**Background**

Growers with narrow rows need to hoe under their vines instead of spraying, but drivers are hard to find. A small builder of vineyard machines wants a driverless, battery-electric straddle tractor. It drives over one row and works both sides of it. Each machine is built to order for one estate or contractor, 60 a year.

**Goals**

- Carry 300 kg of tools on each side. Tools bolt on with M16 at a pitch of 50 mm and lift at least 250 mm.
- Hoe between the trunks on both sides at 5 km/h, up a 25 % slope with the hoes fitted. Each blade meets 1,500 N of soil drag.
- Work 10 hours on one charge at a mean of 7.5 kW, from a 96 V supply.
- Turn on a headland 5 m deep.
- Stop within 2 m of detecting a person, from full speed and on the same slope. Safety to ISO 18497.
- Sell for about €190,000.

**Constraints**

- Rows stand 1.5 m apart. Vines are up to 2.0 m high, with foliage 600 mm wide from 1.0 m up and bare trunks below.
- No more than 2,800 kg with hoes.
- For the trailer, no more than 4.0 m long, 2.2 m wide and 3.0 m high.
- Bumpers bear a person's weight, 1 kN, down or back, at any point.
- Mud, dust and hose washing, from -5 to 45 °C.
- The builder is a farm-machinery fabricator. It has no large presses, and can spend €150,000 on tooling for the whole machine.
- Two fitters assemble it with one 500 kg hoist.

**Design reasoning**

## What the row and the slope ask

Foliage 600 wide and 2.0 m high has to pass through the machine, and the next row's foliage starts 1,200 from this row's centre. That leaves a tall, narrow portal with everything heavy in two side pods.

I take 2,520 kg with hoes, or 24.7 kN. Hoeing up 25 % asks:

- slope: 24.7 × 0.243 = 6.0 kN
- rolling, at an assumed 0.10: 2.4 kN
- two blades: 3.0 kN

The sum is 11.4 kN. With the full 600 kg of tools the machine weighs about 3,000 kg and asks 13.0 kN.

## Choices that shape the machine

| Question | Option | At the brief's limits | Result |
|---|---|---|---|
| Turning | Front wheels steer 45° | Outer corner sweeps about 4.9 m and the tail must clear the row first: about 5.4 m | Too deep |
| | Skid steering | At 0.6 grip, 0.6 × 24.7 × 1.25 / 1.3 = 14 kN per side; the motors peak at 8.7 | Cannot turn |
| | Four steered, driven wheels | Turns about its own middle | Chosen |
| Batteries | One pack over the crown | 540 kg: over the hoist's limit, and raises the centre of gravity about 0.3 m on a 1.3 m track | Rejected |
| | Four packs in the pods | 135 kg each | Chosen |
| Joining the pods | One arch amidships | Stands where the tool lifts must go | Rejected |
| | Two arches and a crossed brace | Leaves the middle free | Chosen |
| Lifting tools | Single swing arm, 600 long | Tips the rail 30° over its stroke | Rejected |
| | Parallelogram | Rail stays level | Chosen |

## Portal and pods

The pods stand 750 apart. Each arch is a closed steel box, 100 deep, with a 5 mm face and 4 mm back and bands. One pod can push ahead of the other and twist it. Closed, a 150 × 95 section is some 500 times as stiff in twist as the same sheet left open, so the cable hand holes stay at 60 to 90.

Each wheel stands under a tower of two 4 mm cheeks on a 20 mm steering seat. One wheel's rated pull, 1,275 / 0.411 = 3.1 kN at the ground, puts 3.0 kN m into the seat. A 44 × 12 rib along the bulkhead passes this moment to the pod's spine.

## One leg, used four times

The steering axis runs through the tyre's middle, so drag has no lever on it. A cast yoke hangs from the slewing ring, and two 50 mm rods guide the cast hub carrier below it. No casting is handed: one pattern for each serves all four corners.

The spring gives 137 N/mm and 30 mm of travel each way. Full tools add about 1.2 kN a wheel, or 9 mm, which leaves 21 mm of bump travel.

| Axis | Needed | Available |
|---|---|---|
| Drive, four wheels | 11.4 kN | 16 N m × 85 × 0.94 gives about 1,275 N m a wheel: 12.4 kN; peak 17.5 |
| Steering | about 0.7 kN m standing (0.8 × 7.4 kN × 0.12 m, estimated) | 2.4 × 185 × 59/22 × 0.85 = 1.0 kN m; peak 2.0 |
| Tool lift | (3.0 + 0.8) × 580/346 = 6.4 kN at the bottom, its worst place | 10 kN |
| Hoe swing | 1,500 × 0.26 × sin 70° = 366 N m right out | 400 N m; peak 1,000 |

At the drive's peak the slewing ring carries 4.2 kN m, equal to about 45 kN against its static 173. The steering pinion sees 2,000 / 0.118 / cos 20° = 18 kN; its shaft runs on bearings for 25.

## Tools that follow the ground and yield

Links 600 long swing 15° each way and lift the rail 310. The actuator pulls through a slotted eye, so the rail rides on its gauge wheel at work. A web in each link takes side force: 1 kN at the blade becomes 3.2 kN at the lower link.

A feeler rod runs ahead of each blade and tells its drive to fold back. The M6 bolt in the spindle shears at 2.6 to 3.3 kN on the blade, before the drive's bearing is overloaded.

## Making 60 a year without presses

| Pieces | Material | Process, and what it asks |
|---|---|---|
| Frames, arches, links, tool carriers | S355 | Laser-cut plate, welded in jigs; flat parts and simple bends |
| Brace, sills, bumpers | S355 box tube | Sawn, drilled |
| Yoke, hub carrier, gear lid | A356 | Sand-cast with 1.5° draft; seats milled |
| Guide rods | Hardened shaft steel | Ground, hard-chromed |
| Steering gear, pinion | 42CrMo4 | Turned, hobbed, teeth hardened |
| Side shells, cowls, decks | ABS | Vacuum-formed at 3 mm, routed; rounded edges |
| End faces, hoods | ASA | Vacuum-formed |
| Tunnel walls, arch covers | 5052 | Laser-cut |
| Blades, discs | 450 HB wear steel | Laser-cut, edges ground |

Wheels, hub gearboxes, motors, slewing rings, actuators, packs, drives and sensors are bought.

## Cables through a turning leg

Motor and sensor cables drop through a standpipe on the steering axis. They stand free for 530, so 95° of lock twists them 179° per metre. Power leads between the pods run inside the rear arch. The hoe's cable follows the lower link, with a bow at its pivot.

## Assembly and service

Weld and coat the frames; fit the legs, built on the bench; add arches, brace, crowns and lifts. Then come the electrics and packs, top rails, tools, covers and wheels. Once the pod's covers and bolted top rail are off, and a pack's leads and foot bolts undone, it lifts straight out.

## Check against the brief

- **Tools:** met at the rail; the lift is missed with a hoe set 40 deep or less, and has to be worked out on loaded tyres for one set deeper. The actuator holds 300 kg a side at both ends of travel; M16 holes at 50. The rail lifts 310, and a hoe set 40 deep, which starts on its gauge wheel, rises 255. But the tyres are drawn without load, and under 6.2 kN each they sink by more than the 5 to spare. Unsunk, the raised blade stands 215 over the ground, so a hoe set 20 deep rises 215 + 20 = 235 and misses by 15, and one set at 0 misses by 35. For all depths down to 80 the blade must stand 250 up on loaded tyres and the rail travel 250 + 80 = 330, plus what the gauge wheel needs to follow dips. That takes longer links, a longer actuator stroke, a shorter hoe spindle and disc shank, and higher holes for the gauge wheel.
- **25 % slope at 5 km/h:** to be tested. The pull with hoes is 11.4 of 12.4 kN, which leaves 1.0 kN for the drag of the two discs, for soil that rolls harder than assumed and for larger packs, which ask 0.34 kN per 100 kg. If they take all the 280 kg left, that is 0.95 kN, and the wheel motors must be rated for more. Full tools need 13.0 kN, which only the peak covers. Grip on wet soil is to be tested.
- **Hoeing between trunks:** to be tested. The blade's tip swings at 1.48 m/s against 1.39 m/s of travel.
- **10 hours, 96 V:** voltage met, hours missed with cold or aged packs. 75 kWh / 7.5 kW = 10.0 h takes the packs' whole charge, with no reserve for cold or ageing. The packs must grow by what -5 °C and age take from them, at 7.2 kg per kWh. They fill their wells, so the pods' flanks must move out with them, by 190 × 10 / 75 = 25 per 10 kWh.
- **Headland:** met. Everything stays within 1.97 m of the middle, a circle of 3.94 m.
- **Stopping:** to be tested. At 0.4 grip and 0.2 s reaction I expect 1.4 m downhill from 6.3 km/h. The cameras' fields reach 4 m.
- **ISO 18497:** missed for a person lying in a wheel's path, who has to be found before a safety edge touches him; the rest is to be assessed. Two drive contactors in series and spring brakes serve it.
- **Vines:** met. The arches clear 2,239 over the foliage's width, and raised hoes reach no higher than 880.
- **Row spacing:** met, with 216 to the next foliage, or 216 - 99 = 117 with the pods widened for 39 kWh more.
- **Mass:** to be checked with the larger packs. It is 2,520 kg by estimate, which leaves 280 kg for them and the wider pods, or at most 39 kWh.
- **Trailer:** met with wheels straight: 3,488 long, at most 1,968 wide (2,166 with the widest pods), 2,672 high over the whip antenna. With the wheels crosswise the bumpers reach 2,288.
- **Bumpers:** to be tested. The bar holds: 1 kN on its end gives 1,000 × 384 / 5,100 = 75 MPa, down or back, and 1,000 × 340 / 3,650 = 93 at its 16 mm hole, where S355 bears 355. Pressed down, it also twists the arm by 1 × 0.414 = 0.41 kN m, which one wall has to pass to two M10 screws. Half of it, 205 N m, bends that wall along the screws, where their holes leave 88 of 110. At 4 mm the wall alone would see 205,000 / 235 = 870 MPa, far more than S355 bears. So an 8 mm plate is welded over it, under the screws' heads: without the wall's help it sees 205,000 / 939 = 220 MPa.
- **Mud, washing and climate:** missed on the deck, the side shells, the hoods and the end faces, the rest to be tested. In the sun I assume 70 °C on their skin, 50 K above the workshop. The deck's outer screws on the top rail then shift 3.6 with 2.0 of play, and the deck's ends 4.8, where the seam screws have only 1.0 and the cowls stand 4 away. The deck needs slots over spacer sleeves at its screws, and wider seams, with room for the cowl's own growth: 4.8 + 1.4 = 6.2, which then wants a lap against the hose. The side shells grow 5.3 between their first and last screws, 1,336 apart, where these allow 2.0, so their outer brackets have to slide too. The hoods shift 1.5 at their outer screws with 1.0 of play, and the end faces grow 1.6 between camera and lower screw with 0.55: both need slots.
- **Hoist:** met by estimate; a side frame, the heaviest lift, is about 240 kg. Setting the finished machine down on its wheels takes jacks.
- **Price and tooling:** not costed. Unhanded castings, laser-cut frames and formed covers serve them. Both sums need quotes for the bought units, patterns and moulds before release.

Three weak spots remain. The safety edges sit on rigid bars with no overtravel, so they are only the last means after cameras and sonars. A person lying in a wheel's path must be found sooner, also beside the pods, where the wheels run when the machine turns about its middle: low safety sensors must see 2 m ahead of every bumper at any steering angle. A side force of 1 kN moves a blade about 4 mm by estimate. The life of the twisted cables has to be proved.

The model below doesn't have these changes yet. The low sensors, the larger packs in wider pods, the longer lift, the deck's slots and seams, the slots in hoods and end faces and the side shells' sliding brackets all hold up its release.

design.py (build123d, millimetres) builds the pieces and their assembly, and ends with product, the parts list, where each made piece names the folder of its shop programs. Part 1 of 5:

FILE: design.py
"""Autonomous electric vineyard straddle tractor, tall version. x across, y along (front at -y), z up."""
import functools
import math
from collections import defaultdict

from build123d import *


# ---- Chassis
TRACK = 1300
WHEELBASE = 2500
TYRE_R = 411
STEER_POSE = {(1, -1): -39, (-1, -1): -72, (1, 1): 39, (-1, 1): 72}  # (side, end): degrees from straight
STEER_LOCK = 95
CLEAR = {3: 3.4, 4: 4.5, 5: 5.5, 6: 6.6, 8: 9, 10: 11, 12: 13.5, 16: 17.5, 20: 21}  # ISO 273 clearance holes
PITCH = {4: 0.7, 5: 0.8, 6: 1, 8: 1.25, 10: 1.5, 12: 1.75, 16: 2, 20: 2.5, 32: 1.5}
TAP_DRILL = {4: 3.3, 5: 4.2, 6: 5, 8: 6.8, 10: 8.5, 12: 10.2, 16: 14, 32: 30.5}
CLINCH = {5: (6.4, 8.7, 2), 6: (8.7, 11, 4)}  # self-clinching nuts for sheet thinner than the screw: hole, body, height
OVERSIZE = 0.09  # of pressed bushes, wipers and plugs
WELD_STUD = (12, 7.5)  # ISO 13918 PT M6: length, flange

# ---- Pod skin, given for the front half of the pod at +x
WALL = 3
POD_IN = 375
POD_LOW = 978
SEAM_Z = 1520
SEAM_GAP = 1.5
RIM_ROUND = 7
NOSE_Y = 1600
TAPER_Y = 1000
LIP_Y, LIP_R = 1559, 50
FLANK_X = 903
TUCK = 85  # heading of the lower flank
TUCK_FOOT = (876, 940)
ROOF = 170  # heading of the deck
ROOF_EDGE = (835, 1533)
# Knots (x, z, heading) from the foot of the flank over the roof to the tunnel
NOSE_KNOTS = [(792, 940, 87), (803, 1130, 84), (862, 1350, 83), (869, 1450, 90), (812, 1522, 159), (660, 1556, 173), (540, 1563, 180), (418, 1555, 186), (POD_IN, 1510, 267)]
NOTCH_CORNER, NOTCH_R, NOTCH_SLOPE = (-825, 1066), 60, 21  # cut-out over the tools
CREASE_Z, CREASE_DEPTH, CREASE_Y, CREASE_UP = 1335, 15, 960, 68
# Faceted features, three corners to a facet: the front ear, the rear scoop, the hump round an arch leg
EAR = [((858, -1585, 1490), (984, -1215, 1490), (984, -1215, 1375)),
       ((850, -1585, 1375), (972, -1250, 1375), (872, -1345, 1150)),
       ((984, -1215, 1494), (850, -1215, 1518), (850, -1585, 1494)),
       ((984, -1215, 1490), (890, -1150, 1490), (890, -1300, 1190)),
       ((835, -1585, 1490), (835, -1150, 1490), (835, -1300, 1150)),
       ((835, -1555, 1490), (860, -1555, 1490), (835, -1555, 1300))]
SCOOP = [((905, -1120, 1500), (880, -1345, 1150), (846, -1295, 1480)),
         ((846, -1295, 1480), (852, -1350, 1190), (872, -1545, 1450)),
         ((880, -1345, 1150), (852, -1350, 1190), (850, -1545, 1180)),
         ((990, -1000, 1600), (990, -1700, 1600), (990, -1400, 1000)),
         ((990, -1000, 1600), (990, -1700, 1600), (860, -1400, 1600)),
         ((990, -1700, 1600), (900, -1700, 1600), (990, -1700, 1100))]
HUMP = [((400, -1578, 1548), (800, -1578, 1548), (600, -1350, 1662)),
        ((410, -1350, 1662), (650, -1350, 1662), (410, -1200, 1662)),
        ((640, -1350, 1662), (640, -1200, 1662), (795, -1350, 1642)),
        ((410, -1190, 1662), (780, -1190, 1662), (600, -740, 1565)),
        ((845, -1330, 1520), (845, -1200, 1520), (793, -1330, 1642)),
        ((845, -1380, 1520), (790, -1578, 1520), (793, -1345, 1642)),
        ((845, -1215, 1520), (745, -760, 1520), (793, -1215, 1642)),
        ((381, -1350, 1520), (381, -1200, 1520), (412, -1350, 1662)),
        ((400, -1500, 1470), (800, -1500, 1470), (600, -800, 1470)),
        ((400, -1582, 1500), (700, -1582, 1500), (600, -1578, 1548)),
        ((400, -700, 1500), (700, -700, 1500), (600, -705, 1548))]
DECK_Y, DECK_GAP = 1198, 4
SKIN_HOLE, DECK_HOLE, BRACKET_HOLE, DECK_SPACER = 8, 13, 11, (6.4, 9, 6)
HOOD_OUT, HOOD_LOW = 580, 1582
HOOD_LINE = [(-478, 1500), (-468, 1690), (-60, 1760), (350, 1760), (478, 1640), (484, 1500)]
HOOD_CHAMFER = 32
FACE_Y = 1592  # flat rim of the end face, which carries the light strip
FACE_BACK, FACE_STEP_X = 1421, 406
FACE_SWEEP, FACE_KNEE_X = 17, 765  # the face is swept back toward the tunnel
BROW_Z, BROW_R = 1270, 275
CAMERA_Y, CAMERA_AT = 1478, (651, 1429)
POCKET = [((470, -1592, 1468), (712, -1592, 1468), (650, -CAMERA_Y, 1458)),
          ((716, -1592, 1468), (716, -1592, 1300), (704, -CAMERA_Y, 1420)),
          ((716, -1580, 1298), (474, -1503, 1236), (640, -CAMERA_Y, 1392)),
          ((474, -1503, 1236), (470, -1560, 1460), (606, -CAMERA_Y, 1440)),
          ((620, -CAMERA_Y, 1400), (690, -CAMERA_Y, 1400), (650, -CAMERA_Y, 1450)),
          ((466, -1592, 1468), (466, -1592, 1240), (478, -CAMERA_Y, 1300)),
          ((470, -1700, 1468), (712, -1700, 1468), (650, -1700, 1200))]
SONAR_AT, SONAR_DIP, SONAR_TOE, SONAR_RISE, SONAR_BOSS = (515, 1415), 18, 6, 13, (25, 23)  # a boss (radius, taper) aims the sonar down the wheel track
NOSE_STOP = (700, -1540, 1036)  # floors of the stop buttons' pockets
FLANK_STOP = (862, -95, 1212)
STOP_HOLE = 22.3  # IEC 60947-5-1 panel hole

LIGHT_LINE = [(420, 1504), (640, 1504, 500), (816, 1466, 36), (812, 1356, 300), (778, 1233)]
LIGHT_W, LIGHT_H, LIGHT_LEAD, LIGHT_LEDS = 16, 7, (470, 1512), 24
CAMERA_WINDOW, CAMERA_PITCH = (42, 36), 56
CAMERA_EAR_PITCH, CAMERA_EAR_T = 90, 4  # the camera has screws of its own, and keeps its aim when the face comes off
FACE_SCREW = (666, NOSE_STOP[2])
BRACKET_Y = (60, 900)  # bonded brackets of the side shells
BRACKET_T, BRACKET_W = 3, 60
# Two more tie each shell's nose to the tower: height of the screw, (y, z) of the bonded pad
NOSE_BRACKETS = {"Nose": (1062, (-1490, 1040)), "Ear": (1418, (-1482, 1418)), "Scoop": (1418, (-1482, 1418))}
NOSE_SCREW_Y, NOSE_PAD, DRIVER_HOLE = -1396, 40, 20
KEY_AT, KEY_DEPTH = (-1440, 1330), 45  # key switch, in the right rear scoop
WALL_TAB_Y, WALL_TAB_Z = (-900, -1390), (1496, 1565)  # tabs tie the deck and the cowls to the tunnel walls
DECK_SCREW = 35  # in from the roof's edge
COWL_SCREW_X, COWL_SCREW_Y = (435, 752), -1540
COWL_SIDE_SCREW = (828, -1400)
SEAM_TAB, SEAM_SCREW, SEAM_SCREW_Z, CREASE_SCREW = (64, 20), 14, (1572, 1612), 21  # bonded behind one skin, screwed to the next
HOOD_SCREWS = [(y, 1622) for y in (-370, 0, 370)]
TUNNEL_T, TUNNEL_Y = 2, 485
HAND_HOLE, HAND_HOLES = (110, 90), [(-615, 1430), (-1180, 1430)]
TUNNEL_RECESS = (-930, 1005, -540, 1350)  # as deep as the wall is thick
WASHERS = {5: (5.3, 10, 1), 6: (6.4, 18, 1.6), 10: (10.5, 20, 2), 12: (13, 24, 2.5)}  # ISO 7089 and 7093, under heads that bear on a skin, on a casting or over a wide hole
RIVET_NUT_HOLE, RIVET_NUT_HEAD = 9, 1.5
TUNNEL_SCREWS = [(-y, z) for y in (503, 990, 1400) for z in (1015, 1240, 1440)]

# ---- Side frames
FLOOR_Z, FLOOR_T = 980, 4
FLOOR_TOP = FLOOR_Z + FLOOR_T
FRAME_IN = POD_IN + TUNNEL_T
FRAME_TOP = 1510
WEB_T, SPINE_T, SEAT_T, ARCH_SEAT_T = 4, 6, 15, 20
SPINE_X = HOOD_OUT - WALL - SPINE_T
BAY_X, BAY_Y = FRAME_IN + SPINE_T, 490
BAY_TAB_Y = BAY_Y - 0.75  # bay plate and spine drop into the floor's notch with this room at each end, which the weld fills
# A tongue of the floor runs along the bay plate and over the lower link's pivot, and takes the link's side thrust. The lift goes up ahead of it, then back
TONGUE_X, TONGUE_TIP, TONGUE_FLARE, LIFT_SHIFT = 406, 350, 65, 60
BULKHEAD_Y, TOWER_Y = 960, 1418
TOWER_BACK = BULKHEAD_Y + WEB_T
TOWER_OUT = 793
NOSE_T = FACE_BACK - TOWER_Y
SILL_X, SILL_TOP, SILL_Y = 832, 1085, 1080
SILL = (40, 120, 3)
TOP_RAIL = (40, 40, 3)
RAIL_END_T, RAIL_END_SCREWS = 8, [(765, 1464), (825, 1464)]  # the top rail comes off, so that a crane lifts the packs straight out
BULKHEAD_TOP = [(825, 1527), (765, 1538)]
# A rib along each bulkhead's top passes the wheel's driving and braking moment from the cheeks to the spine. The outer cheek is set against its end
RIB_W, RIB_T, RIB_Z = 44, 12, 1498
DRAIN_D, FLOOR_DRAIN = 16, (606, 930)  # at each end of the packs' well
RING_RECESS = 5
SEAT_LOW, SEAT_TOP = FLOOR_Z - RING_RECESS, FLOOR_Z + SEAT_T
EARTH_AT = (440, -1104)
INLET, INLET_STUDS = (92, 56, 130), [(y, z) for y in (-36, 36) for z in (-66, -90)]
BATTERY, BATTERY_TERMINALS = (190, 920, 485), (60, 100, 30)
BATTERY_AT = (731, -480)
BATTERY_FEET = [(x, y) for x in (-75, 75) for y in (-400, 400)]
BATTERY_PINS, BATTERY_PIN_D = [(0, -300), (0, 300)], 16  # a tapered pin under each lifting eye finds its hole in the floor
GROUND_SENSOR_AT, GROUND_SENSOR_PITCH = (425, -600), 64
LOOM_HOLE, LOOM_WINDOW = (465, 1300), (110, 260, 30)  # in the bulkheads, lined with an edge strip
POD_LINK_D, POD_LINK_CLIP = 14, (458, -TOWER_BACK - RIB_W / 2, 1350)
SPINE_HOLE = (-740, 1450)
BAY_HOLE = (477, 1230)
LOOM_TRAY, LOOM_TRAY_Z, TRUNK_X = (50, 1880, 95), 1376, 608  # the loom lies beside the packs, and nothing crosses over them
WEB_GROMMET, SPINE_GROMMET = (50, WEB_T), (70, SPINE_T)  # hole, wall

# ---- Arches, in their own plane: x across, u up the face, w out of it
ARCH_AT, ARCH_LEAN = (0, -1323, 1657), 23.5
ARCH_DEPTH, ARCH_FACE_T, ARCH_T, ARCH_COVER_T = 100, 5, 4, 2
ARCH_FOOT_U, ARCH_TOP_U, ARCH_GAP_U = -180, 833, 675
ARCH_OUT_X, ARCH_IN_X = 769, 422
ARCH_FACE = [(0, ARCH_TOP_U), (527, ARCH_TOP_U, 55), (ARCH_OUT_X, -8), (ARCH_OUT_X, ARCH_FOOT_U), (442, ARCH_FOOT_U), (365, ARCH_GAP_U, 120), (0, ARCH_GAP_U)]
OUTER_BAND = [(765, ARCH_FOOT_U), (765, -8), (562, 697), (400, 829), (0, 829)]
INNER_BAND = [(0, 679), (300, 679), (377, 602), (446, ARCH_FOOT_U)]
ARCH_EYE, ARCH_HOLE = (489, 793), (510, 470)
LEG_PLATE = [(494, 20), (468, 380), (586, 380), (706, 20)]
LEG_PLATE_T = 1
CROWN_PLATE = [(380, 779), (442, 726), (415, 682), (350, 734)]
LEG_SCREWS = [(482, 365), (572, 365), (496, 165), (634, 178)]
ARCH_COVER_SCREWS = [(714, 100), (685, 200), (640, 360), (594, 520), (545, 686), (470, 750), (394, 812), (438, 100), (427, 225), (416, 350), (405, 475), (392, 610), (345, 660), (110, 812)]
# The legs are closed boxes, for the twist of one pod pushing ahead of the other. Hand holes: centre, diameter, heading of the cables under them
ARCH_HAND_HOLES = [((580, 150), 90, 102), ((483, 590), 70, 108), ((0, 765), 60, 180)]
FOOT = (400, 795, -150, 50)  # x from, to, w from, to
FOOT_BOLTS = [(x, w) for x in (480, 597, 714) for w in (26, -128)]
FOOT_DUCT, CROWN_HOLE_X, CROWN_GROMMET = (597, -50), 100, (36, ARCH_T)
FOOT_BUSH = (62, 70, 39)  # lines the hole through seat and foot
TIE_BOLT = (153, 712)
TIE_PLATE, TIE_U = (620, 70, 20), 725
TIE_X, TIE = 265, (30, 20, 2)
TRAY_X, TRAY_Y, TRAY_Z, TRAY_H, TRAY_T = 316, (-985, -735), 2472, 48, 2
TRAY_SCREWS = [(-950, 2444), (-790, 2444)]
BEACON_AT, PUCK_AT, DOME_AT = (0, -875), (-197, -900), (197, -875)

# ---- Wheel corners, about the steering axis: +x outboard
RIM_R, RIM_HALF = 203, 127  # 10 x 16 inch rim
TYRE_HALF, LUGS = 160, 18
LUG_SECTIONS = [(-12, -9.6, 374, TYRE_R), (45, -3.4, 374, TYRE_R), (100, 1.6, 366, 406), (140, 4.4, 338, 401), (154, 5.2, 326, 398), (162, 5.6, 332, 389)]  # z, degrees, root, tip
STUD_CIRCLE, STUDS, RIM_BORE = 275, 8, 221  # DIN 74361 wheel flange, 8 x M20 x 1.5 on 275
RIM_DISC, RIM_HOLE, WHEEL_STUD_L = (12, 22), 24, 42
WHEEL_NUT = (30, 25, 45, 6)  # DIN 74361 H: flats, height, and the pressure plate
HUB_D, HUB_END = 215, 130
HUB_RATIO = 85
GEARBOX_X, GEARBOX_PILOT, GEARBOX_CIRCLE = -75, 170, 204
MOTOR_X, MOTOR_END, MOTOR_D, MOTOR_FLANGE = -92, -222, 176, (230, 14)  # the wide flange passes the motor's heat into the carrier
MOTOR_SHAFT, SUN_SOCKET = (24, 19), (24.04, 19.2)  # diameter, flats: the round centres the shaft in the sun, and the flats drive with play
MOTOR_TERMINALS = (-100, -70, -26, 26)  # on the motor's back, behind the hub cover
GUIDE_X, GUIDE_Y = -230, 168
TUBE_D, TUBE_BORE, TUBE_LOW = 75, 52, 578
ROD_D, ROD_PLAY, ROD_LOW, ROD_L = 50, 0.15, 429, 463  # the play takes up the error in the spacing of the two guides
GUIDE_BUSH = (50, 55, 40)  # ISO 3547 wrapped bush, greased
WIPER = (50, 60, 7)
UPPER_BUSH_Z, TUBE_NIPPLE_Z = 822, 745
TRAVEL = 30  # each way
DRAFT = 1.5
YOKE_TOP, YOKE_ROOF, YOKE_LOW = 940, 922, 762
YOKE_R, YOKE_IN, YOKE_HALF, YOKE_WALL = 195, -285, 220, 16
YOKE_WINDOW = (146, 885)
YOKE_BOSS_R, YOKE_BOSS_Z, YOKE_RIB_W = 120, 894, 52  # the boss under the slewing ring and its two ribs have one depth
YOKE_PINCH_Z, PINCH_OUT, PINCH_SEAT, PINCH_BORE = (920, 877, 834, 791), 48, 15, 20
YOKE_FLANK_SCREW, YOKE_LINTEL_SCREW_Z = (-130, 865), 900  # blanked fixing points for guards
SLIT, SLIT_SAW = 3, 125
HUB_COVER_X, HUB_COVER_T = -287, 3
HEXAGON = [(0, 158), (152, 80), (152, -82), (0, -150), (-152, -82), (-152, 80)]
HUB_COVER_SCREWS = [(0, 134), (120, 68), (-120, 68), (73, -106), (-73, -106)]
MOTOR_ROOM = 232
COVER_SEAL, SEAL_REBATE = (234, 3), (240, 2.3)  # O-ring, squeezed 23 %
CLAMP_TOP, CLAMP_LOW, CLAMP_SEAT, CLAMP_SLIT_Y = 527, 370, -250, 185
CLAMP_CORE = 36
CLAMP_SCREWS = [(side * 202, z) for side in (1, -1) for z in (513, 491, 469, 447)]
DAMPER_Y, DAMPER_LOW, DAMPER_TOP, FORK_GAP = 58, 585, 903, 25
LUG_X, FORK_FLOOR, DAMPER_SHANK = -262, 566, 12.5
SPRING_D, SPRING_WIRE, SPRING_Z, SPRING_L, SPRING_FREE, SPRING_COILS = 85, 14, 620, 216, 253, 8
DUCT_Y, DUCT_W, DUCT_Z, DUCT_T, DUCT_LUG_TOP = -55, 106, (565, 880), 2, 612
DUCT_PITCH, DUCT_SCREW_Z, CHAFE_T = 76, (595, 862), 10
DUCT_X, DUCT_SEAT_Z = -256, DUCT_Z[0] - 1  # a milled seat: the upper screw heads pass the yoke's lintel by 6
GLAND_AT, GLAND_THREAD, GLAND_FACE, GLAND_DEPTH = (GUIDE_X, DUCT_Y, DUCT_LUG_TOP - 2), 32, 50, 118  # EN 62444 gland M32 x 1.5
BUMPER_Y, BUMPER_Z, BUMPER_X, BUMPER_L = 448, 325, -270, 440
BUMPER, BUMPER_ARM, BUMPER_PLATE_T, BUMPER_GUSSET = (40, 40, 3), (60, 60, 4), 4, 64  # closed sections: they bear a man on the end of the bar
BUMPER_PAD, BUMPER_PAD_Y = (110, 44, 8), 213  # stiffens the arm's wall under its two screws, against the twist from the end of the bar
BUMPER_ARM_Y, BUMPER_LUG_Y, BUMPER_BOLT_Y, EDGE_PITCH = 156, 250, (174, 232), 240
RING_Z, RING_H, RING_BORE, RING_D = 945, 35, 160, 295
RING_CIRCLES, RING_SINK, YOKE_SCREW_Z = (184, 270), 10.8, 907  # inner ring tapped, outer counterbored, 12 x M10 each
RING_SEAT_D, YOKE_SCREW_SEAT = RING_D + 0.08, 22
# The ring lies in a recess of the seat, and the gearmotor in a cast lid that is dowelled to the seat: the centres hold to 0.2
MODULE, GEAR_TEETH, PINION_TEETH, BACKLASH = 4, 59, 22, 0.3
TEETH_Z, TEETH_W, GEAR_WEB_Z = 1003, 40, 1015
PINION_AT = (0, MODULE * (GEAR_TEETH + PINION_TEETH) / 2)
LID_R, LID_WALL, LID_FLANGE_T, LID_CEILING, LID_BOSS_Z, LID_PAD_Z = 134, 7, 22, 1048, 1066, 1078
LID_FLANGE = [(136, -136, 22), (136, 130, 60), (104, 246, 20)]
LID_SCREW_HALF, LID_DOWEL, GEAR_NIPPLE_AT = [(114, -114), (114, 116), (94, 212)], (104, 165), (0, 214)
GEARMOTOR_PILOT, GEARMOTOR_CIRCLE, GEARMOTOR_FLANGE, GEARMOTOR_L, GEARMOTOR_SOCKET = 100, 170, (150, 15), 320, (70, 232)
SPLINES, SPLINE_BORE, SPLINE_D, SPLINE_W = 8, 36, 42, 7  # ISO 14 spline 8 x 36 x 42
SPLINE_PLAY = 0.06  # off each flank of the shaft, for the sliding fit H11/d10; the bore centres the pinion
CIRCLIP_GROOVE, CIRCLIP_T = 39.5, 1.75  # DIN 471 for a shaft of 42
STANDPIPE, STANDPIPE_Z, PIPE_SEAL = (70, 80, 150), 925, (80, 100, 10)  # takes the cables through the gear case, in a DIN 3760 lip seal
LEG_CABLES = {0: 22, 17: 5, -17: 5}  # distance from the steering axis: diameter
# From the grommet in the pipe's foot the cables stand free for 530, then bow over to a clip in the tower: 180 degrees a metre at full lock if the straight takes it all
PIPE_GROMMET_D, PIPE_GROMMET_H, PIPE_GROMMET_Z = 74, 15, 962
LOOP_TOP, LOOP_CLIP = (TRACK / 2, -1212, 1600), (-1068, 1440)
CABLE_WAY_W, CABLE_WAY_Z = 30, 905  # a groove under the yoke, shut by a guard that clears the tyre by 28 on the bump stop
CABLE_GUARD_X, CABLE_GUARD_Z, CABLE_GUARD_SCREWS = (-98, 10), 880, [(-80, 46), (-80, -46)]

# ---- Tool lifts, as (y, z) in the plane of the bay
LIFT_X = (BAY_X + SPINE_X) / 2
LINK_L, LINK_UP, LINK_T, LINK_GAP = 600, 15, 10, 112
LINK_PIVOTS = [(380, 950), (380, 1350)]
LINK_BRACE, LINK_BRACE_T, LINK_BRACE_DROP = (30, 530), 10, 29  # a web between the plates of a link takes the tools' side force
LINK_BRACE_HORN = [(585, 46), (LINK_BRACE[1], 39, 8)]  # it reaches past each side of the mast, to where the sleeve bears on the plates
LINK_BRACE_WINDOWS = [(188, 310, 76, 34), (421, 520, 36, 6)]  # for the actuator's tube and its eye: from, to, width, radius
CLIP_D, CLIP_REACH, CLIP_RISE, CLIP_FOOT = 12, 17, 8.5, 2  # clips of the weeder's cable, and their screws
LINK_CLIPS, BAY_CLIP, RAIL_CLIPS = [(150, 32), (380, 32)], (447, 1150), [(-93, 860), (200, 773)]
# From the bay's clip the cable drops to a bow close over the pivot. It is 309 long to the link's clip, which is 283 away with the rail right down
BOW_CORNER, BOW_LEG = -38, 70
RAM_TOP, RAM_ON_LINK, RAM_EYE = (330, 1665), 450, 40
# The link's pin runs on a roller in the actuator's slotted eye. With the actuator right out, the carrier rides on its gauge wheel, 85 up and 55 down
FLOAT, FLOAT_WORK, FLOAT_ROLLER = 90, 35, (25, 32, 25)
FLOAT_EYE_L, FLOAT_EYE_W, FLOAT_EYE_T, RAM_STUD_L = 130, 56, 25, 22
PIN_D, PIN_PLAY, SLEEVE_D, KEEPER_L, KEEPER_T = 25, 0.06, 45, 50, 5
PIVOT_BUSH = (25, 28, 25)  # ISO 3547 wrapped bush
RAIL_W, RAIL_T, RAIL_LOW, RAIL_Z, RAIL_HOLES, RAIL_PITCH = 70, 6, 665, 712, 23, 50
MAST_FRONT, MAST_BACK, MAST_ROOT_R = -250, -150, 30  # both strips run on up the mast and close it to a box, for the tools' side force
RAIL_BACK = [(MAST_BACK, 1060), (20, 825, 350), (590, 765)]
RAIL_FRONT = [(-585, 775), (MAST_FRONT, 1120)]
STRIP_INSET = 4  # behind the plates' edges, for the fillet welds
SOLE_DRAIN = 32  # from the low corner of the carrier's sole

# ---- Tools
TOOL_X, TOOL_T, TOOL_LOW = LIFT_X - RAIL_W / 2, 20, 620
WEEDER_X, WEEDER_Y = 272, {1: -100, -1: 450}  # staggered, so that the blades overlap on the row's line without meeting
WEEDER_D, WEEDER_TOP, WEEDER_CIRCLE, WEEDER_BASE_T = 160, 880, 135, 12
WEEDER_SWING, WEEDER_WORK, SOIL_DRAG = 70, 40, 1500
GUARD_T, GUSSET_T = 3, 10
GUSSET_L, GUSSET_Y = 90, 70  # one at each edge of the base's neck, which the blade's drag twists
GUARD_LINE = [(-98, 80), (-98, -170), (-45, -250), (52, -250)]
GUARD_SCREWS = [(-28, 650), (-28, 668)]  # blanked fixing points for a shield
CRANK_Z, CRANK_L, CRANK_T, CRANK_CIRCLE = 606, 80, 25, 56
DOWEL, DOWEL_SEAT = (10, 30), 9.97  # two carry the torque
SPINDLE_D, BLADE_Z, BLADE_T, BLADE_L, BLADE_W, BLADE_BEVEL = 40, 215, 8, 420, 70, 35
BLADE_HEEL, BLADE_SCREW_Y, SHOE_T, EDGE_LAND = 30, (42, 78), 12, 0.5
# The spindle hangs on an M16 bolt between two cheeks. At 2.6 to 3.3 kN on the blade the M6 bolt below it shears, and the spindle swings back:
# the drive sees 1450 N m at its bearing and 990 N m about its axis at the most. The fork is milled after welding
SPINDLE_FORK, SPINDLE_PLAY, SPINDLE_FLAT_L, SPINDLE_GAP = 32, 0.4, 90, 10
SPINDLE_FLATS, FORK_STOCK, FORK_ROOT = SPINDLE_FORK - SPINDLE_PLAY, 2, 6
SPINDLE_HOLES, SPINDLE_CHEEK = [(30, 16), (75, 6.5)], (56, 92, 13)  # holes: depth below the crank, diameter
PIVOT_BOLT = (15.9, 52, 90)  # ISO 4014 M16: shank, its length, whole length
FEELER_AHEAD, FEELER_DROP, FEELER_PITCH, FEELER_SWING = 210, 148, 40, 12
FEELER_HEAD = (60, 64, 40)
FEELER_D, FEELER_R, FEELER_LEGS, FEELER_BEND = 10, 40, (102, 700), 90  # the rod leads the blade's edge by 80 and ends 60 beyond its tip
DISC_AT, DISC_D, DISC_T, DISC_BORE, DISC_CIRCLE, DISC_BEVEL = (228, -450, 330), 250, 4, 40.4, 86, 15
SHANK_X, SHANK_T = 300, 20
TOOL_ARM, TOOL_ARM_Z = (60, 60, 4), 655
GAUGE_AT, GAUGE_R = (-430, 405), 150  # in the middle hole it holds the blade 40 deep
GAUGE_STEP, GAUGE_STAGGER = 20, 28  # five holes set the depth from 0 to 80

# ---- Electrics on the spines: (length along y, height, depth), centre (y, z) in a front bay
INVERTER, SERVO, LARGE_BOX, SWITCH_BOX = (160, 150, 80), (130, 80, 50), (170, 190, 85), (130, 150, 120)
INVERTER_AT, STEER_SERVO_AT, TOOL_SERVO_AT = (-850, 1100), (-855, 1390), (-630, 1275)
LARGE_BOX_AT, TOP_BOX_AT = (-625, 1100), (-615, 1420)
SAFE_NODE, SAFE_NODE_AT = (130, 70, 40), (-855, 1230)
BUFFER, BUFFER_AT, KEY_CORNER = (170, 130, 85), (-845, 1262), (-1, 1)
BOARD, BOARD_PITCH, BOARD_LIFT, BOARD_RISE = (130, 60, 1.6), (120, 50), 11, 18  # high in its box, with room for the wires below it
BOARD_BOX, BOARD_AT, BOARD_WALL = (146, 106, 42), (-612, 1410), 3
BOARD_TERMINALS = {"supply": -48, "channels": -28, "coil": 2, "front lamp": 24, "rear lamp": 36, "beacon": 48}  # along the lower edge, each over its entry
BOARD_ENTRY, BOARD_ENTRY_Z = 6, 16


# ================================================================ Drawing aids
UP = (Align.CENTER, Align.CENTER, Align.MIN)


def step(point, heading, length):
    """The 2D point that lies a length further on a heading."""
    return (point[0] + length * math.cos(math.radians(heading)), point[1] + length * math.sin(math.radians(heading)))


def ring_of(diameter, count, start=0, centre=(0, 0)):
    return [step(centre, start + 360 * k / count, diameter / 2) for k in range(count)]


def both_sides(points):
    """Half an outline, followed by its mirror image about x = 0."""
    return [*points, *[(-p[0], *p[1:]) for p in reversed(points) if p[0]]]


def outline(points):
    """A face from corners (x, y) or (x, y, radius)."""
    if sum(a[0] * b[1] - a[1] * b[0] for a, b in zip(points, [*points[1:], points[0]])) < 0:
        points = points[::-1]
    with BuildSketch() as sketch:
        Polygon(*[p[:2] for p in points], align=None)
        for x, y, radius in (p for p in points if len(p) > 2):
            fillet(sketch.vertices().sort_by_distance((x, y, 0))[0], radius)
    return sketch.sketch


def window(x0, y0, x1, y1, radius=0):
    return [(x, y, radius) if radius else (x, y) for x, y in ((x0, y0), (x1, y0), (x1, y1), (x0, y1))]


def block(x0, x1, y0, y1, z0, z1):
    return Solid.make_box(x1 - x0, y1 - y0, z1 - z0, Plane((x0, y0, z0)))


def peg(at, along, diameter, length, back=0):
    """A cylinder from a point along a direction, begun a little way back."""
    way = Vector(along).normalized()
    return Solid.make_cylinder(diameter / 2, length + back, Plane(Vector(at) - way * back, z_dir=way))


def facet_planes(facets):
    """The outward plane through each three corners of a convex body."""
    corners = [Vector(p) for facet in facets for p in facet]
    middle = sum(corners, Vector()) / len(corners)
    planes = []
    for a, b, c in ([Vector(p) for p in facet] for facet in facets):
        normal = (b - a).cross(c - a)
        planes.append(Plane(a, z_dir=normal if normal.dot(a - middle) > 0 else -normal))
    return planes


def faceted(facets, radius, grow=0):
    """A convex body with rounded edges, grown or shrunk all round."""
    with BuildPart() as core:
        add(block(0, 1300, -2000, 1000, 700, 2000))
        for plane in facet_planes(facets):
            split(bisect_by=plane.offset(-radius), keep=Keep.BOTTOM)
        offset(amount=radius + grow, kind=Kind.ARC)
    return core.part


def on_facet(plane, x, y=None, z=None):
    """The point of a plane of which two coordinates are known."""
    n, reach = plane.z_dir, plane.z_dir.dot(plane.origin)
    return Vector(x, y, (reach - n.X * x - n.Y * y) / n.Z) if z is None else Vector(x, (reach - n.X * x - n.Z * z) / n.Y, z)


def heading_of(a, b):
    return math.degrees(math.atan2(b[1] - a[1], b[0] - a[0]))


def band(points, thickness, radius=None):
    """The section of a sheet bent along a line, with the metal on its left. A corner may name its own inside radius."""
    ways = [heading_of(a, b) for a, b in zip(points, points[1:])]
    right, left = [], []
    for point, before, after in zip(points, [ways[0], *ways], [*ways, ways[-1]]):
        turn = (after - before + 180) % 360 - 180
        inside = point[2] if len(point) > 2 else radius
        radii = ((inside + thickness,), (inside,))[::1 if turn > 0 else -1] if turn else ((), ())
        right.append((*point[:2], *radii[0]))
        left.append((*step(point, before + turn / 2 + 90, thickness / math.cos(math.radians(turn / 2))), *radii[1]))
    return outline(right + left[::-1])


def plate(shape, thickness, holes=(), windows=()):
    """A flat piece about z = 0, from corners or a face. holes: (diameter, centres)."""
    with BuildPart() as part:
        with BuildSketch():
            add(outline(shape) if isinstance(shape, list) else shape)
            for corners in windows:
                add(outline(corners), mode=Mode.SUBTRACT)
            for diameter, centres in holes:
                with Locations(*centres):
                    Circle(diameter / 2, mode=Mode.SUBTRACT)
        extrude(amount=thickness / 2, both=True)
    return part.part


def lever(length, big, small):
    """Two rounds along x, joined by their tangents."""
    lean = math.degrees(math.acos((big - small) / length))
    a, b = step((0, 0), lean, big), step((length, 0), lean, small)
    with BuildSketch() as sketch:
        with BuildLine():
            ThreePointArc(a, (-big, 0), (a[0], -a[1]))
            Line((a[0], -a[1]), (b[0], -b[1]))
            ThreePointArc((b[0], -b[1]), (length + small, 0), b)
            Line(b, a)
        make_face()
    return sketch.sketch


def turned(profile):
    """A round piece about z, from corners (radius, z)."""
    with BuildPart() as part:
        with BuildSketch(Plane.XZ):
            add(outline(profile))
        revolve(axis=Axis.Z)
    return part.part


def sleeve(bore, diameter, length):
    return turned(window(bore / 2, 0, diameter / 2, length))


def box_tube(section, length, holes=()):
    """A rectangular tube along z, about its middle."""
    width, height, wall = section
    with BuildPart() as tube:
        with BuildSketch():
            RectangleRounded(width, height, 2 * wall)
            RectangleRounded(width - 2 * wall, height - 2 * wall, wall, mode=Mode.SUBTRACT)
        extrude(amount=length / 2, both=True)
        for hole in holes:
            add(hole, mode=Mode.SUBTRACT)
    return tube.part


def pairs(points):
    """Points and their mirror images about x = 0."""
    return [(side * p[0], *p[1:]) for side in (1, -1) for p in points]


def flipped(points):
    return [(-p[0], *p[1:]) for p in points]


def ears(size, at=(0, 0)):
    """The two screws of an electronics box."""
    return [(at[0] + side * (size[0] / 2 + 10), at[1]) for side in (1, -1)]


def tapped_hole(at, along, size, depth):
    """A blind thread, with its core hole three pitches deeper."""
    return peg(at, along, size, depth).fuse(peg(at, along, TAP_DRILL[size], depth + 3 * PITCH[size]))


# ================================================================ Pod skin
MID_KNOTS = [(*TUCK_FOOT, TUCK), (*step(TUCK_FOOT, TUCK, 220), TUCK), (FLANK_X, 1320, 90), (FLANK_X, 1450, 90), (*ROOF_EDGE, ROOF),
             (*step(ROOF_EDGE, ROOF, 180), ROOF), (540, 1576, 180), (420, 1562, 192), NOSE_KNOTS[-1]]


def pod_section(y, blend, inset):
    """The pod's outline across y: blend runs from 0 amidships to 1 at the nose."""
    knots = [[m + (n - m) * blend for m, n in zip(mid, nose)] for mid, nose in zip(MID_KNOTS, NOSE_KNOTS)]
    knots = [(step(k, k[2] + 90, inset), k[2]) for k in knots]
    with BuildSketch(Plane.XZ.offset(-y)) as section:
        with BuildLine():
            for (a, out), (b, into) in zip(knots, knots[1:]):
                handle = math.dist(a, b) / 3 / math.cos(math.radians(into - out) / 4) ** 2
                Bezier(a, step(a, out, handle), step(b, into, -handle), b)
            Polyline(knots[-1][0], (knots[-1][0][0] - 20, knots[0][0][1]), knots[0][0])
        make_face()
    return section.sketch.face()


@functools.cache
def pod_body(inset):
    """The front half of a pod: straight amidships, tapering to the nose, with a rolled lip."""
    with BuildPart() as body:
        extrude(pod_section(-TAPER_Y, 0, inset), TAPER_Y + 20, dir=(0, 1, 0))
        loft([pod_section(-TAPER_Y - (LIP_Y - TAPER_Y) * k / 4, (k / 4) ** 2, inset) for k in range(5)])
        lip = [step((0, 0), turn, LIP_R - inset) for turn in range(0, 71, 14)]
        loft([pod_section(-LIP_Y - ahead, 1, LIP_R - out) for out, ahead in lip])
    return body.part


def crease(inset):
    """The long hollow in the flank, deepest at the seam and running out toward both ends."""
    radius = CREASE_Y ** 2 / (2 * CREASE_DEPTH)
    root = (FLANK_X - CREASE_DEPTH - inset, CREASE_Z + inset / 5.2)
    with BuildPart() as cutter:
        for y in (-TAPER_Y - 50, 0, TAPER_Y + 50):
            with BuildSketch(Plane.XZ.offset(-y)):
                with Locations((y * y / (2 * radius), -y * y / (2 * radius))):
                    add(outline([(*root, 12 + inset), step(root, -81, 170), (960, 1170), step(root, CREASE_UP, 70)]))
        loft()
    return cutter.part


def stop_pocket(seat, grow, shift=0):
    """The recess round a stop button, on the plane of its floor."""
    with BuildPart() as pocket:
        with BuildSketch(seat.offset(6)):
            with Locations((shift, 0)):
                Rectangle(70, 46)
        extrude(amount=80, taper=-6)
        offset(amount=6 + grow, kind=Kind.ARC)
    return pocket.part


def rim(part, pocket):
    """The sharp edges that a pocket leaves where it breaks the surface."""
    box, skin = pocket.bounding_box(), pocket.shell()
    sides = defaultdict(list)
    for face in part.faces():
        for edge in face.edges():
            if all(lo - 1 < v < hi + 1 for lo, v, hi in zip(box.min, edge @ 0.5, box.max)):
                sides[edge].append(face.normal_at(edge @ 0.5))
    return [edge for edge, n in sides.items() if n[0].get_angle(n[-1]) > 3 and skin.distance_to(edge @ 0.5) < 0.01]


FLANK_SEAT = Plane(FLANK_STOP, x_dir=(0, 1, 0), z_dir=(1, 0, 0))
NOSE_SEAT = Plane(NOSE_STOP, x_dir=(1, 0, 0), z_dir=(0, -1, 0))
SONAR_FACET, COWL_FACET = facet_planes(POCKET)[3], facet_planes(HUMP)[0]
SONAR_AIM = Vector(0, *step((0, 0), 180 + SONAR_DIP, 1)).rotate(Axis.Z, SONAR_TOE)
SONAR_SEAT = Plane(on_facet(SONAR_FACET, SONAR_AT[0], z=SONAR_AT[1]) + SONAR_AIM * SONAR_RISE, z_dir=SONAR_AIM)
COWL_SCREWS = [on_facet(COWL_FACET, x, y=COWL_SCREW_Y) for x in COWL_SCREW_X]
ROOF_SCREW = step(ROOF_EDGE, ROOF, DECK_SCREW)
ROOF_UP = Plane.XZ.from_local_coords(step((0, 0), ROOF - 90, 1))
DECK_SCREWS = [Vector(ROOF_SCREW[0], end * y, ROOF_SCREW[1]) for end in (-1, 1) for y in BRACKET_Y]
COWL_SIDE, COWL_INNER = facet_planes(HUMP)[5], facet_planes(HUMP)[7]
COWL_SIDE_SEAT = Plane(on_facet(COWL_SIDE, *COWL_SIDE_SCREW), z_dir=COWL_SIDE.z_dir)
SEAM_SEATS = [Plane(COWL_INNER.intersect(Axis((0, SEAM_SCREW - DECK_Y, z), (1, 0, 0))), x_dir=(0, -1, 0), z_dir=COWL_INNER.z_dir) for z in SEAM_SCREW_Z]
WALL_TAB_SEATS = [COWL_INNER.intersect(Axis((0, y, WALL_TAB_Z[1]), (1, 0, 0))) for y in WALL_TAB_Y]
WALL_TAB_SCREWS = [(y, WALL_TAB_Z[0]) for y in WALL_TAB_Y]
SCOOP_FACET = facet_planes(SCOOP)[1]
KEY_SEAT = Plane(SCOOP_FACET.intersect(Axis((0, *KEY_AT), (1, 0, 0))), x_dir=SCOOP_FACET.z_dir.cross(Vector(0, 0, 1)), z_dir=-SCOOP_FACET.z_dir)


def crease_seat(y):
    """On the upper side of the crease, beside the seam of the side shells."""
    x, z = step((FLANK_X - CREASE_DEPTH, CREASE_Z), CREASE_UP, CREASE_SCREW)
    return Plane((x, y, z), x_dir=(0, -1, 0), z_dir=Plane.XZ.from_local_coords(step((0, 0), CREASE_UP - 90, 1)))


@functools.cache
def flank_body(front, inset):
    with BuildPart() as body:
        add(pod_body(inset))
        add(crease(inset), mode=Mode.SUBTRACT)
        if front:
            add(faceted(EAR, 14, -inset))
        add(pocket := stop_pocket(FLANK_SEAT, inset) if front else faceted(SCOOP, 20, inset), mode=Mode.SUBTRACT)
        fillet(rim(body.part, pocket), 12 - inset)
    return body.part


@functools.cache
def side_shell(front):
    with BuildPart() as shell:
        add(flank_body(front, 0))
        with BuildSketch(Plane.YZ.offset(650)):
            add(outline(window(-NOSE_Y, POD_LOW, -SEAM_GAP, SEAM_Z - SEAM_GAP)))
            add(outline(both_sides([step(NOTCH_CORNER, 180 + NOTCH_SLOPE, 300), (*NOTCH_CORNER, NOTCH_R)])), mode=Mode.SUBTRACT)
        extrude(amount=400, mode=Mode.INTERSECT)
        add(flank_body(front, WALL), mode=Mode.SUBTRACT)
        if front:
            add(peg(FLANK_STOP, (1, 0, 0), STOP_HOLE, 5, back=10), mode=Mode.SUBTRACT)
        else:
            seat = crease_seat(-SEAM_SCREW)
            add(peg(seat.origin, seat.z_dir, SKIN_HOLE, 1, back=5), mode=Mode.SUBTRACT)
    return shell.part


def other_hand(part):
    with BuildPart() as mirrored:
        add(part.mirror(Plane.YZ))
    return mirrored.part


def make_front_left_shell():
    return side_shell(True)


def make_front_right_shell():
    return other_hand(side_shell(True))


def make_rear_right_shell():
    return unit([side_shell(False)], [peg(KEY_SEAT.origin, KEY_SEAT.z_dir, STOP_HOLE, 1, back=5)])


def make_rear_left_shell():
    return other_hand(side_shell(False))


@functools.cache
def roof_body(inset):
    with BuildPart() as body:
        add(pod_body(inset))
        add(faceted(HUMP, 22, -inset))
    return body.part


COWL_NOTCH = window(ARCH_IN_X - 4, ARCH_AT[1] - 14, ARCH_OUT_X + 4, -DECK_Y + 50, 7)
DECK_NOTCH = window(POD_IN - 50, -472, HOOD_OUT, 472, 7)


@functools.cache
def make_cowl_a():
    with BuildPart() as cowl:
        add(roof_body(0))
        with BuildSketch(Plane.XY.offset(SEAM_Z)):
            add(outline(window(300, -NOSE_Y, 1000, -DECK_Y - DECK_GAP)))
            add(outline(COWL_NOTCH), mode=Mode.SUBTRACT)
        extrude(amount=200, mode=Mode.INTERSECT)
        add(roof_body(WALL), mode=Mode.SUBTRACT)
        add([peg(at, COWL_FACET.z_dir, SKIN_HOLE, 1, back=5) for at in COWL_SCREWS], mode=Mode.SUBTRACT)
        add(peg(COWL_SIDE_SEAT.origin, COWL_SIDE.z_dir, SKIN_HOLE, 1, back=5), mode=Mode.SUBTRACT)
        add(peg(WALL_TAB_SEATS[1], COWL_INNER.z_dir, SKIN_HOLE, 1, back=5), mode=Mode.SUBTRACT)
    return cowl.part


def make_cowl_b():
    return other_hand(make_cowl_a())


def make_deck():
    with BuildPart() as deck:
        add(roof_body(0))
        with BuildSketch(Plane.XY.offset(SEAM_Z)):
            add(outline(window(300, -DECK_Y, 1000, 0)))
            add(outline(DECK_NOTCH), mode=Mode.SUBTRACT)
        extrude(amount=200, mode=Mode.INTERSECT)
        add(roof_body(WALL), mode=Mode.SUBTRACT)
        add([peg(seat.origin, seat.z_dir, SKIN_HOLE, 1, back=5) for seat in SEAM_SEATS], mode=Mode.SUBTRACT)
        add(peg(WALL_TAB_SEATS[0], COWL_INNER.z_dir, BRACKET_HOLE, 1, back=5), mode=Mode.SUBTRACT)
        mirror(about=Plane.XZ)
        add([peg(at, ROOF_UP, DECK_HOLE, 1, back=5) for at in DECK_SCREWS], mode=Mode.SUBTRACT)
    return deck.part


@functools.cache
def hood_body(inset):
    facets = [((HOOD_OUT, -400, 1550), (HOOD_OUT, 400, 1550), (HOOD_OUT, 0, 1700)), ((300, -400, 1550), (300, 400, 1550), (300, 0, 1700)),
              ((400, -400, 1500), (400, 400, 1500), (500, 0, 1500))]
    for a, b in zip(HOOD_LINE, HOOD_LINE[1:]):
        inward = math.degrees(math.atan2(b[1] - a[1], b[0] - a[0])) - 90
        shoulder = [(HOOD_OUT - HOOD_CHAMFER, *step(p, inward, 10)) for p in (a, b)]
        facets += [((POD_IN, *a), *shoulder), ((HOOD_OUT, *step(a, inward, 10 + HOOD_CHAMFER)), *shoulder)]
    return faceted(facets, 9, -inset)


@functools.cache
def make_left_hood():
    with BuildPart() as hood:
        add(hood_body(0))
        add(block(POD_IN, 700, -600, 600, HOOD_LOW, 1900), mode=Mode.INTERSECT)
        add(hood_body(WALL), mode=Mode.SUBTRACT)
        add([peg((HOOD_OUT, *at), (1, 0, 0), SKIN_HOLE, 1, back=5) for at in HOOD_SCREWS], mode=Mode.SUBTRACT)
    return hood.part


def make_right_hood():
    return other_hand(make_left_hood())


@functools.cache
def face_body(inset):
    """The black end of a pod: a flat rim, a dish under the brow, and the pockets for camera and stop button."""
    sweep_way = Vector(*step((0, 0), -FACE_SWEEP, 1), 0)
    dish = Plane((FACE_KNEE_X, -FACE_Y, 0), x_dir=Vector(0, 0, 1).cross(sweep_way), z_dir=sweep_way)
    with BuildPart() as body:
        with BuildSketch(Plane.XY.offset(POD_LOW - 30)):
            add(outline([(POD_IN - 1 + inset, -FACE_BACK + 20), (POD_IN + 9 + inset, -FACE_Y + inset), (880, -FACE_Y + inset), (880, -FACE_BACK + 20)]))
        extrude(amount=630)
        with BuildSketch(dish):
            add(outline([(inset, 900), (inset, BROW_Z + BROW_R + inset, BROW_R + inset), (-400, BROW_Z + BROW_R + inset), (-400, 900)]))
        extrude(amount=600, both=True, mode=Mode.SUBTRACT)
        fillet(body.faces().sort_by(Axis.Y)[0].edges().filter_by(GeomType.ELLIPSE), 16 - inset)
        fillet([e for e in body.faces().sort_by(Axis.X)[0].edges() if abs((e % 0.5).Z) > 0.3 and e.center().Y < -FACE_BACK], 13 - inset)
        for pocket in (faceted(POCKET, 10, inset), stop_pocket(NOSE_SEAT, inset, -9)):
            add(pocket, mode=Mode.SUBTRACT)
            fillet(rim(body.part, pocket), RIM_ROUND - inset)
        radius, taper = SONAR_BOSS
        edge = (radius - inset * math.tan(math.radians(45 - taper / 2)), -inset)
        foot = step(edge, taper - 90, 46)
        with Locations(SONAR_SEAT):
            add(turned([(0, -inset), (*edge, 5 - inset), foot, (0, foot[1])]))
    return body.part


def face_rim():
    return Plane.XZ.to_local_coords(pod_section(0, 1, 20))


def face_outline():
    """The end face as it is trimmed, to lie just behind the blue lip."""
    with BuildSketch() as trim:
        add(face_rim())
        add(outline(window(POD_IN - 20, POD_LOW - 20, 600, SEAM_Z - SEAM_GAP)))
        add(outline(window(POD_IN - 20, POD_LOW, 900, 1600)), mode=Mode.INTERSECT)
        add(outline(window(POD_IN - 20, SEAM_Z - SEAM_GAP, FACE_STEP_X, 1600)), mode=Mode.SUBTRACT)
    return trim.sketch


CAMERA_SCREWS, CAMERA_EARS = (ring_of(pitch, 2, 0, CAMERA_AT) for pitch in (CAMERA_PITCH, CAMERA_EAR_PITCH))
FACE_HOLES = [(NOSE_STOP, (0, 1, 0), STOP_HOLE), ((FACE_SCREW[0], NOSE_STOP[1], FACE_SCREW[1]), (0, 1, 0), CLEAR[6]),
              *[((x, -CAMERA_Y, z), (0, 1, 0), CLEAR[5]) for x, z in CAMERA_SCREWS],
              ((LIGHT_LEAD[0], -FACE_Y, LIGHT_LEAD[1]), (0, 1, 0), 8), (SONAR_SEAT.origin, -SONAR_SEAT.z_dir, 18.5)]


@functools.cache
def make_end_face_a():
    with BuildPart() as face:
        add(face_body(0))
        extrude(Plane.XZ.offset(FACE_BACK) * face_outline(), 200, dir=(0, -1, 0), mode=Mode.INTERSECT)
        add(face_body(WALL), mode=Mode.SUBTRACT)
        add([peg(at, way, diameter, 6, back=1) for at, way, diameter in FACE_HOLES], mode=Mode.SUBTRACT)
        with BuildSketch(Plane.XZ.offset(CAMERA_Y + 12)):
            with Locations(CAMERA_AT):
                RectangleRounded(*CAMERA_WINDOW, 11)
        extrude(amount=-18, mode=Mode.SUBTRACT)
    return face.part


def make_end_face_b():
    return other_hand(make_end_face_a())


def make_tunnel_wall():
    a, b = (size / 2 for size in HAND_HOLE)
    hand_holes = [window(y - a, z - b, y + a, z + b, 10) for y, z in HAND_HOLES]
    return plate(window(-FACE_BACK + SEAM_GAP, POD_LOW, -TUNNEL_Y, SEAM_Z - SEAM_GAP, 4), TUNNEL_T, [(CLEAR[6], TUNNEL_SCREWS + WALL_TAB_SCREWS)], [*hand_holes, window(*TUNNEL_RECESS, 60)])


def make_recess_floor():
    y0, z0, y1, z1 = TUNNEL_RECESS
    return plate(window(y0 - 15, z0 - 15, y1 + 15, z1 + 15, 75), TUNNEL_T)


def make_seam_tab():
    length, width = SEAM_TAB
    return plate(window(-width / 2, -width / 2, length - width / 2, width / 2, 3), BRACKET_T, [(CLINCH[6][0], [(0, 0)])])


SILL_SCREW_X = SILL_X + SILL[0] / 2

def make_lower_shell_bracket():
    foot = step(TUCK_FOOT, TUCK + 90, WALL)
    heel = step(foot, TUCK, (SILL_TOP - foot[1]) / math.sin(math.radians(TUCK)))
    with BuildPart() as bracket:
        extrude(band([(SILL_X + 6, SILL_TOP), heel, step(heel, TUCK, 68)], BRACKET_T, 4), BRACKET_W / 2, both=True)
        add(peg((SILL_SCREW_X, SILL_TOP, 0), (0, 1, 0), CLINCH[6][0], BRACKET_T), mode=Mode.SUBTRACT)
    return bracket.part


def make_upper_shell_bracket():
    knee = step(ROOF_EDGE, ROOF + 90, WALL)
    with BuildPart() as bracket:
        extrude(band([(FLANK_X - WALL, 1375), (FLANK_X - WALL, 1450), knee, step(knee, ROOF, 55)], BRACKET_T, 4), BRACKET_W / 2, both=True)
        add(peg(ROOF_SCREW, step((0, 0), ROOF + 90, 1), BRACKET_HOLE, 10), mode=Mode.SUBTRACT)
    return bracket.part


@functools.cache
def nose_bracket_lie(kind):
    """The bracket's plane, at its screw with x forward and y outward, and the two ends of its pad in that plane."""
    height, pad = NOSE_BRACKETS[kind]
    skin, reach = flank_body(kind != "Scoop", WALL), NOSE_PAD / 2
    front, back, top, low = (skin.find_intersection_points(Axis((TOWER_OUT, *step(pad, way, reach)), (1, 0, 0)))[-1][0] for way in (180, 0, 90, 270))
    across = Vector(1, 0, 0).cross((front - back).cross(top - low))
    across *= math.copysign(1, across.Z)
    frame = Plane((TOWER_OUT, NOSE_SCREW_Y, height), x_dir=Vector(1, 0, 0).cross(across), z_dir=across)
    return frame, *(tuple(frame.to_local_coords(end))[:2] for end in (back, front))


def make_nose_bracket(kind):
    _, back, front = nose_bracket_lie(kind)
    with BuildPart() as bracket:
        extrude(band([front, back, (20, BRACKET_T), (-14, BRACKET_T)], BRACKET_T, 4), NOSE_PAD / 2, both=True)
        add(peg((0, 0, 0), (0, 1, 0), CLINCH[6][0], BRACKET_T), mode=Mode.SUBTRACT)
    return bracket.part


def make_wall_tab():
    inward = -COWL_INNER.z_dir
    screw, way = tuple(WALL_TAB_SEATS[0] + inward * WALL)[::2], tuple(inward)[::2]
    up, low = heading_of((0, 0), way) + 90, WALL_TAB_Z[0]
    with BuildPart() as tab:
        extrude(band([step(screw, up, 10), step(screw, up, -30), (FRAME_IN, low + 16), (FRAME_IN, low - 11)], BRACKET_T, 4), 12, both=True)
        add([peg(at, along, CLINCH[6][0], BRACKET_T) for at, along in ((screw, way), ((FRAME_IN, low), (1, 0)))], mode=Mode.SUBTRACT)
    return tab.part


FACE_SPACER_FLATS, FACE_SPACER_L, FACE_SPACER_TAP = 13, -NOSE_STOP[1] - WALL - FACE_BACK, 16


def make_face_spacer():
    with BuildPart() as spacer:
        with BuildSketch():
            RegularPolygon(FACE_SPACER_FLATS / 2, 6, major_radius=False)
        extrude(amount=FACE_SPACER_L)
        add([tapped_hole((0, 0, z), (0, 0, way), 6, FACE_SPACER_TAP) for z, way in ((0, 1), (FACE_SPACER_L, -1))], mode=Mode.SUBTRACT)
    return spacer.part


# ================================================================ Side frames
ARCH = Plane(ARCH_AT, x_dir=(1, 0, 0), z_dir=(0, *step((0, 0), 180 - ARCH_LEAN, 1)))
STEER_AXIS = (TRACK / 2, -WHEELBASE / 2)
BOARD_HOLES = [(a * BOARD_PITCH[0] / 2, b * BOARD_PITCH[1] / 2) for a in (1, -1) for b in (1, -1)]
BOARD_POSTS = [(x, y + BOARD_RISE) for x, y in BOARD_HOLES]
BOARD_SCREWS = [(BOARD_AT[0] + y, BOARD_AT[1] + z) for y, z in BOARD_POSTS]
RING_SCREWS, RING_SEAT_SCREWS = (ring_of(circle, 12, 15) for circle in RING_CIRCLES)
LID_SCREWS, LID_DOWELS, GEARMOTOR_SCREWS = pairs(LID_SCREW_HALF), pairs([LID_DOWEL]), ring_of(GEARMOTOR_CIRCLE, 4, 45, PINION_AT)
CHEEK_SCREWS = [p for p in TUNNEL_SCREWS if p[0] < -TOWER_BACK]
NOSE_SCREWS = sorted({(NOSE_SCREW_Y, z) for z, _ in NOSE_BRACKETS.values()})
SENSOR_SCREWS = ring_of(GROUND_SENSOR_PITCH, 2, 90, GROUND_SENSOR_AT)
FLOOR_NUTS = [(x, end * y) for end in (1, -1) for x, y in SENSOR_SCREWS]
FRAME_PINS = [*LINK_PIVOTS, RAM_TOP]
PIVOT_EAR = [(280, FLOOR_Z), (340, 900, 30), (420, 900, 30), (460, FLOOR_Z)]


def arch_point(u, w):
    """(y, z) of a point of the front arch."""
    return tuple(ARCH.from_local_coords((0, u, w)))[1:]


def make_floor():
    notch = SPINE_X + SPINE_T
    tongue = [(BAY_X, BAY_Y), (BAY_X, TONGUE_TIP), (TONGUE_X, TONGUE_TIP, 10), (TONGUE_X, BAY_Y - TONGUE_FLARE, 25), (TONGUE_X + TONGUE_FLARE, BAY_Y)]
    corners = [(FRAME_IN, -TOWER_BACK), (SILL_X, -TOWER_BACK), (SILL_X, TOWER_BACK), (FRAME_IN, TOWER_BACK), (FRAME_IN, BAY_Y), *tongue, (notch, BAY_Y), (notch, -BAY_Y), (FRAME_IN, -BAY_Y)]
    feet, pins = ([(BATTERY_AT[0] + x, end * BATTERY_AT[1] + y) for end in (1, -1) for x, y in points] for points in (BATTERY_FEET, BATTERY_PINS))
    sensors = [(GROUND_SENSOR_AT[0], end * GROUND_SENSOR_AT[1]) for end in (1, -1)]
    drains = [(FLOOR_DRAIN[0], end * FLOOR_DRAIN[1]) for end in (1, -1)]
    return plate(corners, FLOOR_T, [(CLEAR[10], feet), (16, sensors), (CLINCH[6][0], FLOOR_NUTS), (BATTERY_PIN_D + 0.5, pins), (DRAIN_D, drains)])


def make_spine():
    corners = [(-BULKHEAD_Y, FLOOR_TOP), (-BAY_TAB_Y, FLOOR_TOP), (-BAY_TAB_Y, FLOOR_Z), *PIVOT_EAR, (BAY_TAB_Y, FLOOR_Z), (BAY_TAB_Y, FLOOR_TOP), (BULKHEAD_Y, FLOOR_TOP),
               (BULKHEAD_Y, FRAME_TOP), (425, FRAME_TOP), (425, 1620), (335, 1706, 20), (-55, 1706), (-415, 1644), (-415, FRAME_TOP), (-BULKHEAD_Y, FRAME_TOP)]
    boxes = [(INVERTER, INVERTER_AT), (SERVO, STEER_SERVO_AT), (SERVO, TOOL_SERVO_AT), (LARGE_BOX, LARGE_BOX_AT)]
    tapped = pairs([p for size, at in boxes for p in ears(size, at)]) + flipped(ears(SWITCH_BOX, TOP_BOX_AT) + ears(BUFFER, BUFFER_AT))
    tapped += ears(BOARD_BOX, BOARD_AT) + ears(SAFE_NODE, SAFE_NODE_AT) + HOOD_SCREWS
    return plate(corners, SPINE_T, [(6, tapped), (PIN_D, FRAME_PINS), (SPINE_GROMMET[0], pairs([SPINE_HOLE]))])


def make_bay_plate():
    corners = [(-520, FLOOR_TOP), (-BAY_TAB_Y, FLOOR_TOP), (-BAY_TAB_Y, FLOOR_Z), (-330, FLOOR_Z), (-230, 1190, 30), (-60, 1190, 30), (200, FLOOR_Z), *PIVOT_EAR,
               (BAY_TAB_Y, FLOOR_Z), (BAY_TAB_Y, FLOOR_TOP), (520, FLOOR_TOP), (520, 1516), (468, 1516),
               (468, 1638, 10), (346, 1752, 10), (-59, 1752), (-460, 1683, 10), (-468, 1516), (-520, 1516)]
    wall_screws = pairs([p for p in TUNNEL_SCREWS if p[0] > -520])
    keepers = [(y, z + KEEPER_L) for y, z in FRAME_PINS]
    return plate(corners, SPINE_T, [(6, [*wall_screws, *keepers, BAY_CLIP]), (PIN_D, FRAME_PINS)], [window(-140, 1290, 160, 1380, 20)])


def make_bay_end():
    return plate(window(BAY_X, FLOOR_TOP, SPINE_X, FRAME_TOP), WEB_T, [(WEB_GROMMET[0], [BAY_HOLE])])


def make_bulkhead():
    corners = [(FRAME_IN, FLOOR_TOP), (SILL_X, FLOOR_TOP), (SILL_X, SILL_TOP), (865, SILL_TOP), (880, 1440), *BULKHEAD_TOP, (720, FRAME_TOP), (FRAME_IN, FRAME_TOP)]
    (x, z), (width, height, radius) = LOOM_HOLE, LOOM_WINDOW
    loom = window(x - width / 2, z - height / 2, x + width / 2, z + height / 2, radius)
    return plate(corners, WEB_T, [(WEB_GROMMET[0], [(TRUNK_X, SPINE_HOLE[1])]), (CLEAR[8], RAIL_END_SCREWS)], [loom, window(630, 1130, 740, 1350, 30)])


def make_bulkhead_rib():
    """Its hole lets a driver through to the nut of the twin clip."""
    return plate(window(FRAME_IN + WEB_T, -TOWER_BACK - RIB_W, TOWER_OUT - WEB_T, -TOWER_BACK), RIB_T, [(DRIVER_HOLE, [POD_LINK_CLIP[:2]])])


def make_loom_tray():
    """An angle along z; the spine is its other wall."""
    width, length, height = LOOM_TRAY
    return plate(band([(0, 0), (width, 0), (width, height)], TRAY_T, TRAY_T), length)


def make_clip_tab():
    root = FRAME_IN + WEB_T - POD_LINK_CLIP[0]
    return plate([(root, -15), (28, -15, 6), (28, 15, 6), (root, 15)], WEB_T)


SILL_HOLES = [end * y for end in (1, -1) for y in BRACKET_Y]
SILL_BORES, BUMPER_BORES = ((1, SKIN_HOLE), (-1, 20)), ((1, CLEAR[6]), (-1, 16))  # for a screw in one wall of a tube, and for its head and key in the other


def make_sill():
    half = SILL[1] / 2
    return box_tube(SILL, 2 * SILL_Y, [peg((0, side * half, z), (0, -side, 0), d, SILL[2]) for z in SILL_HOLES for side, d in SILL_BORES])


TOP_RAIL_L = 2 * (BULKHEAD_Y - RAIL_END_T)
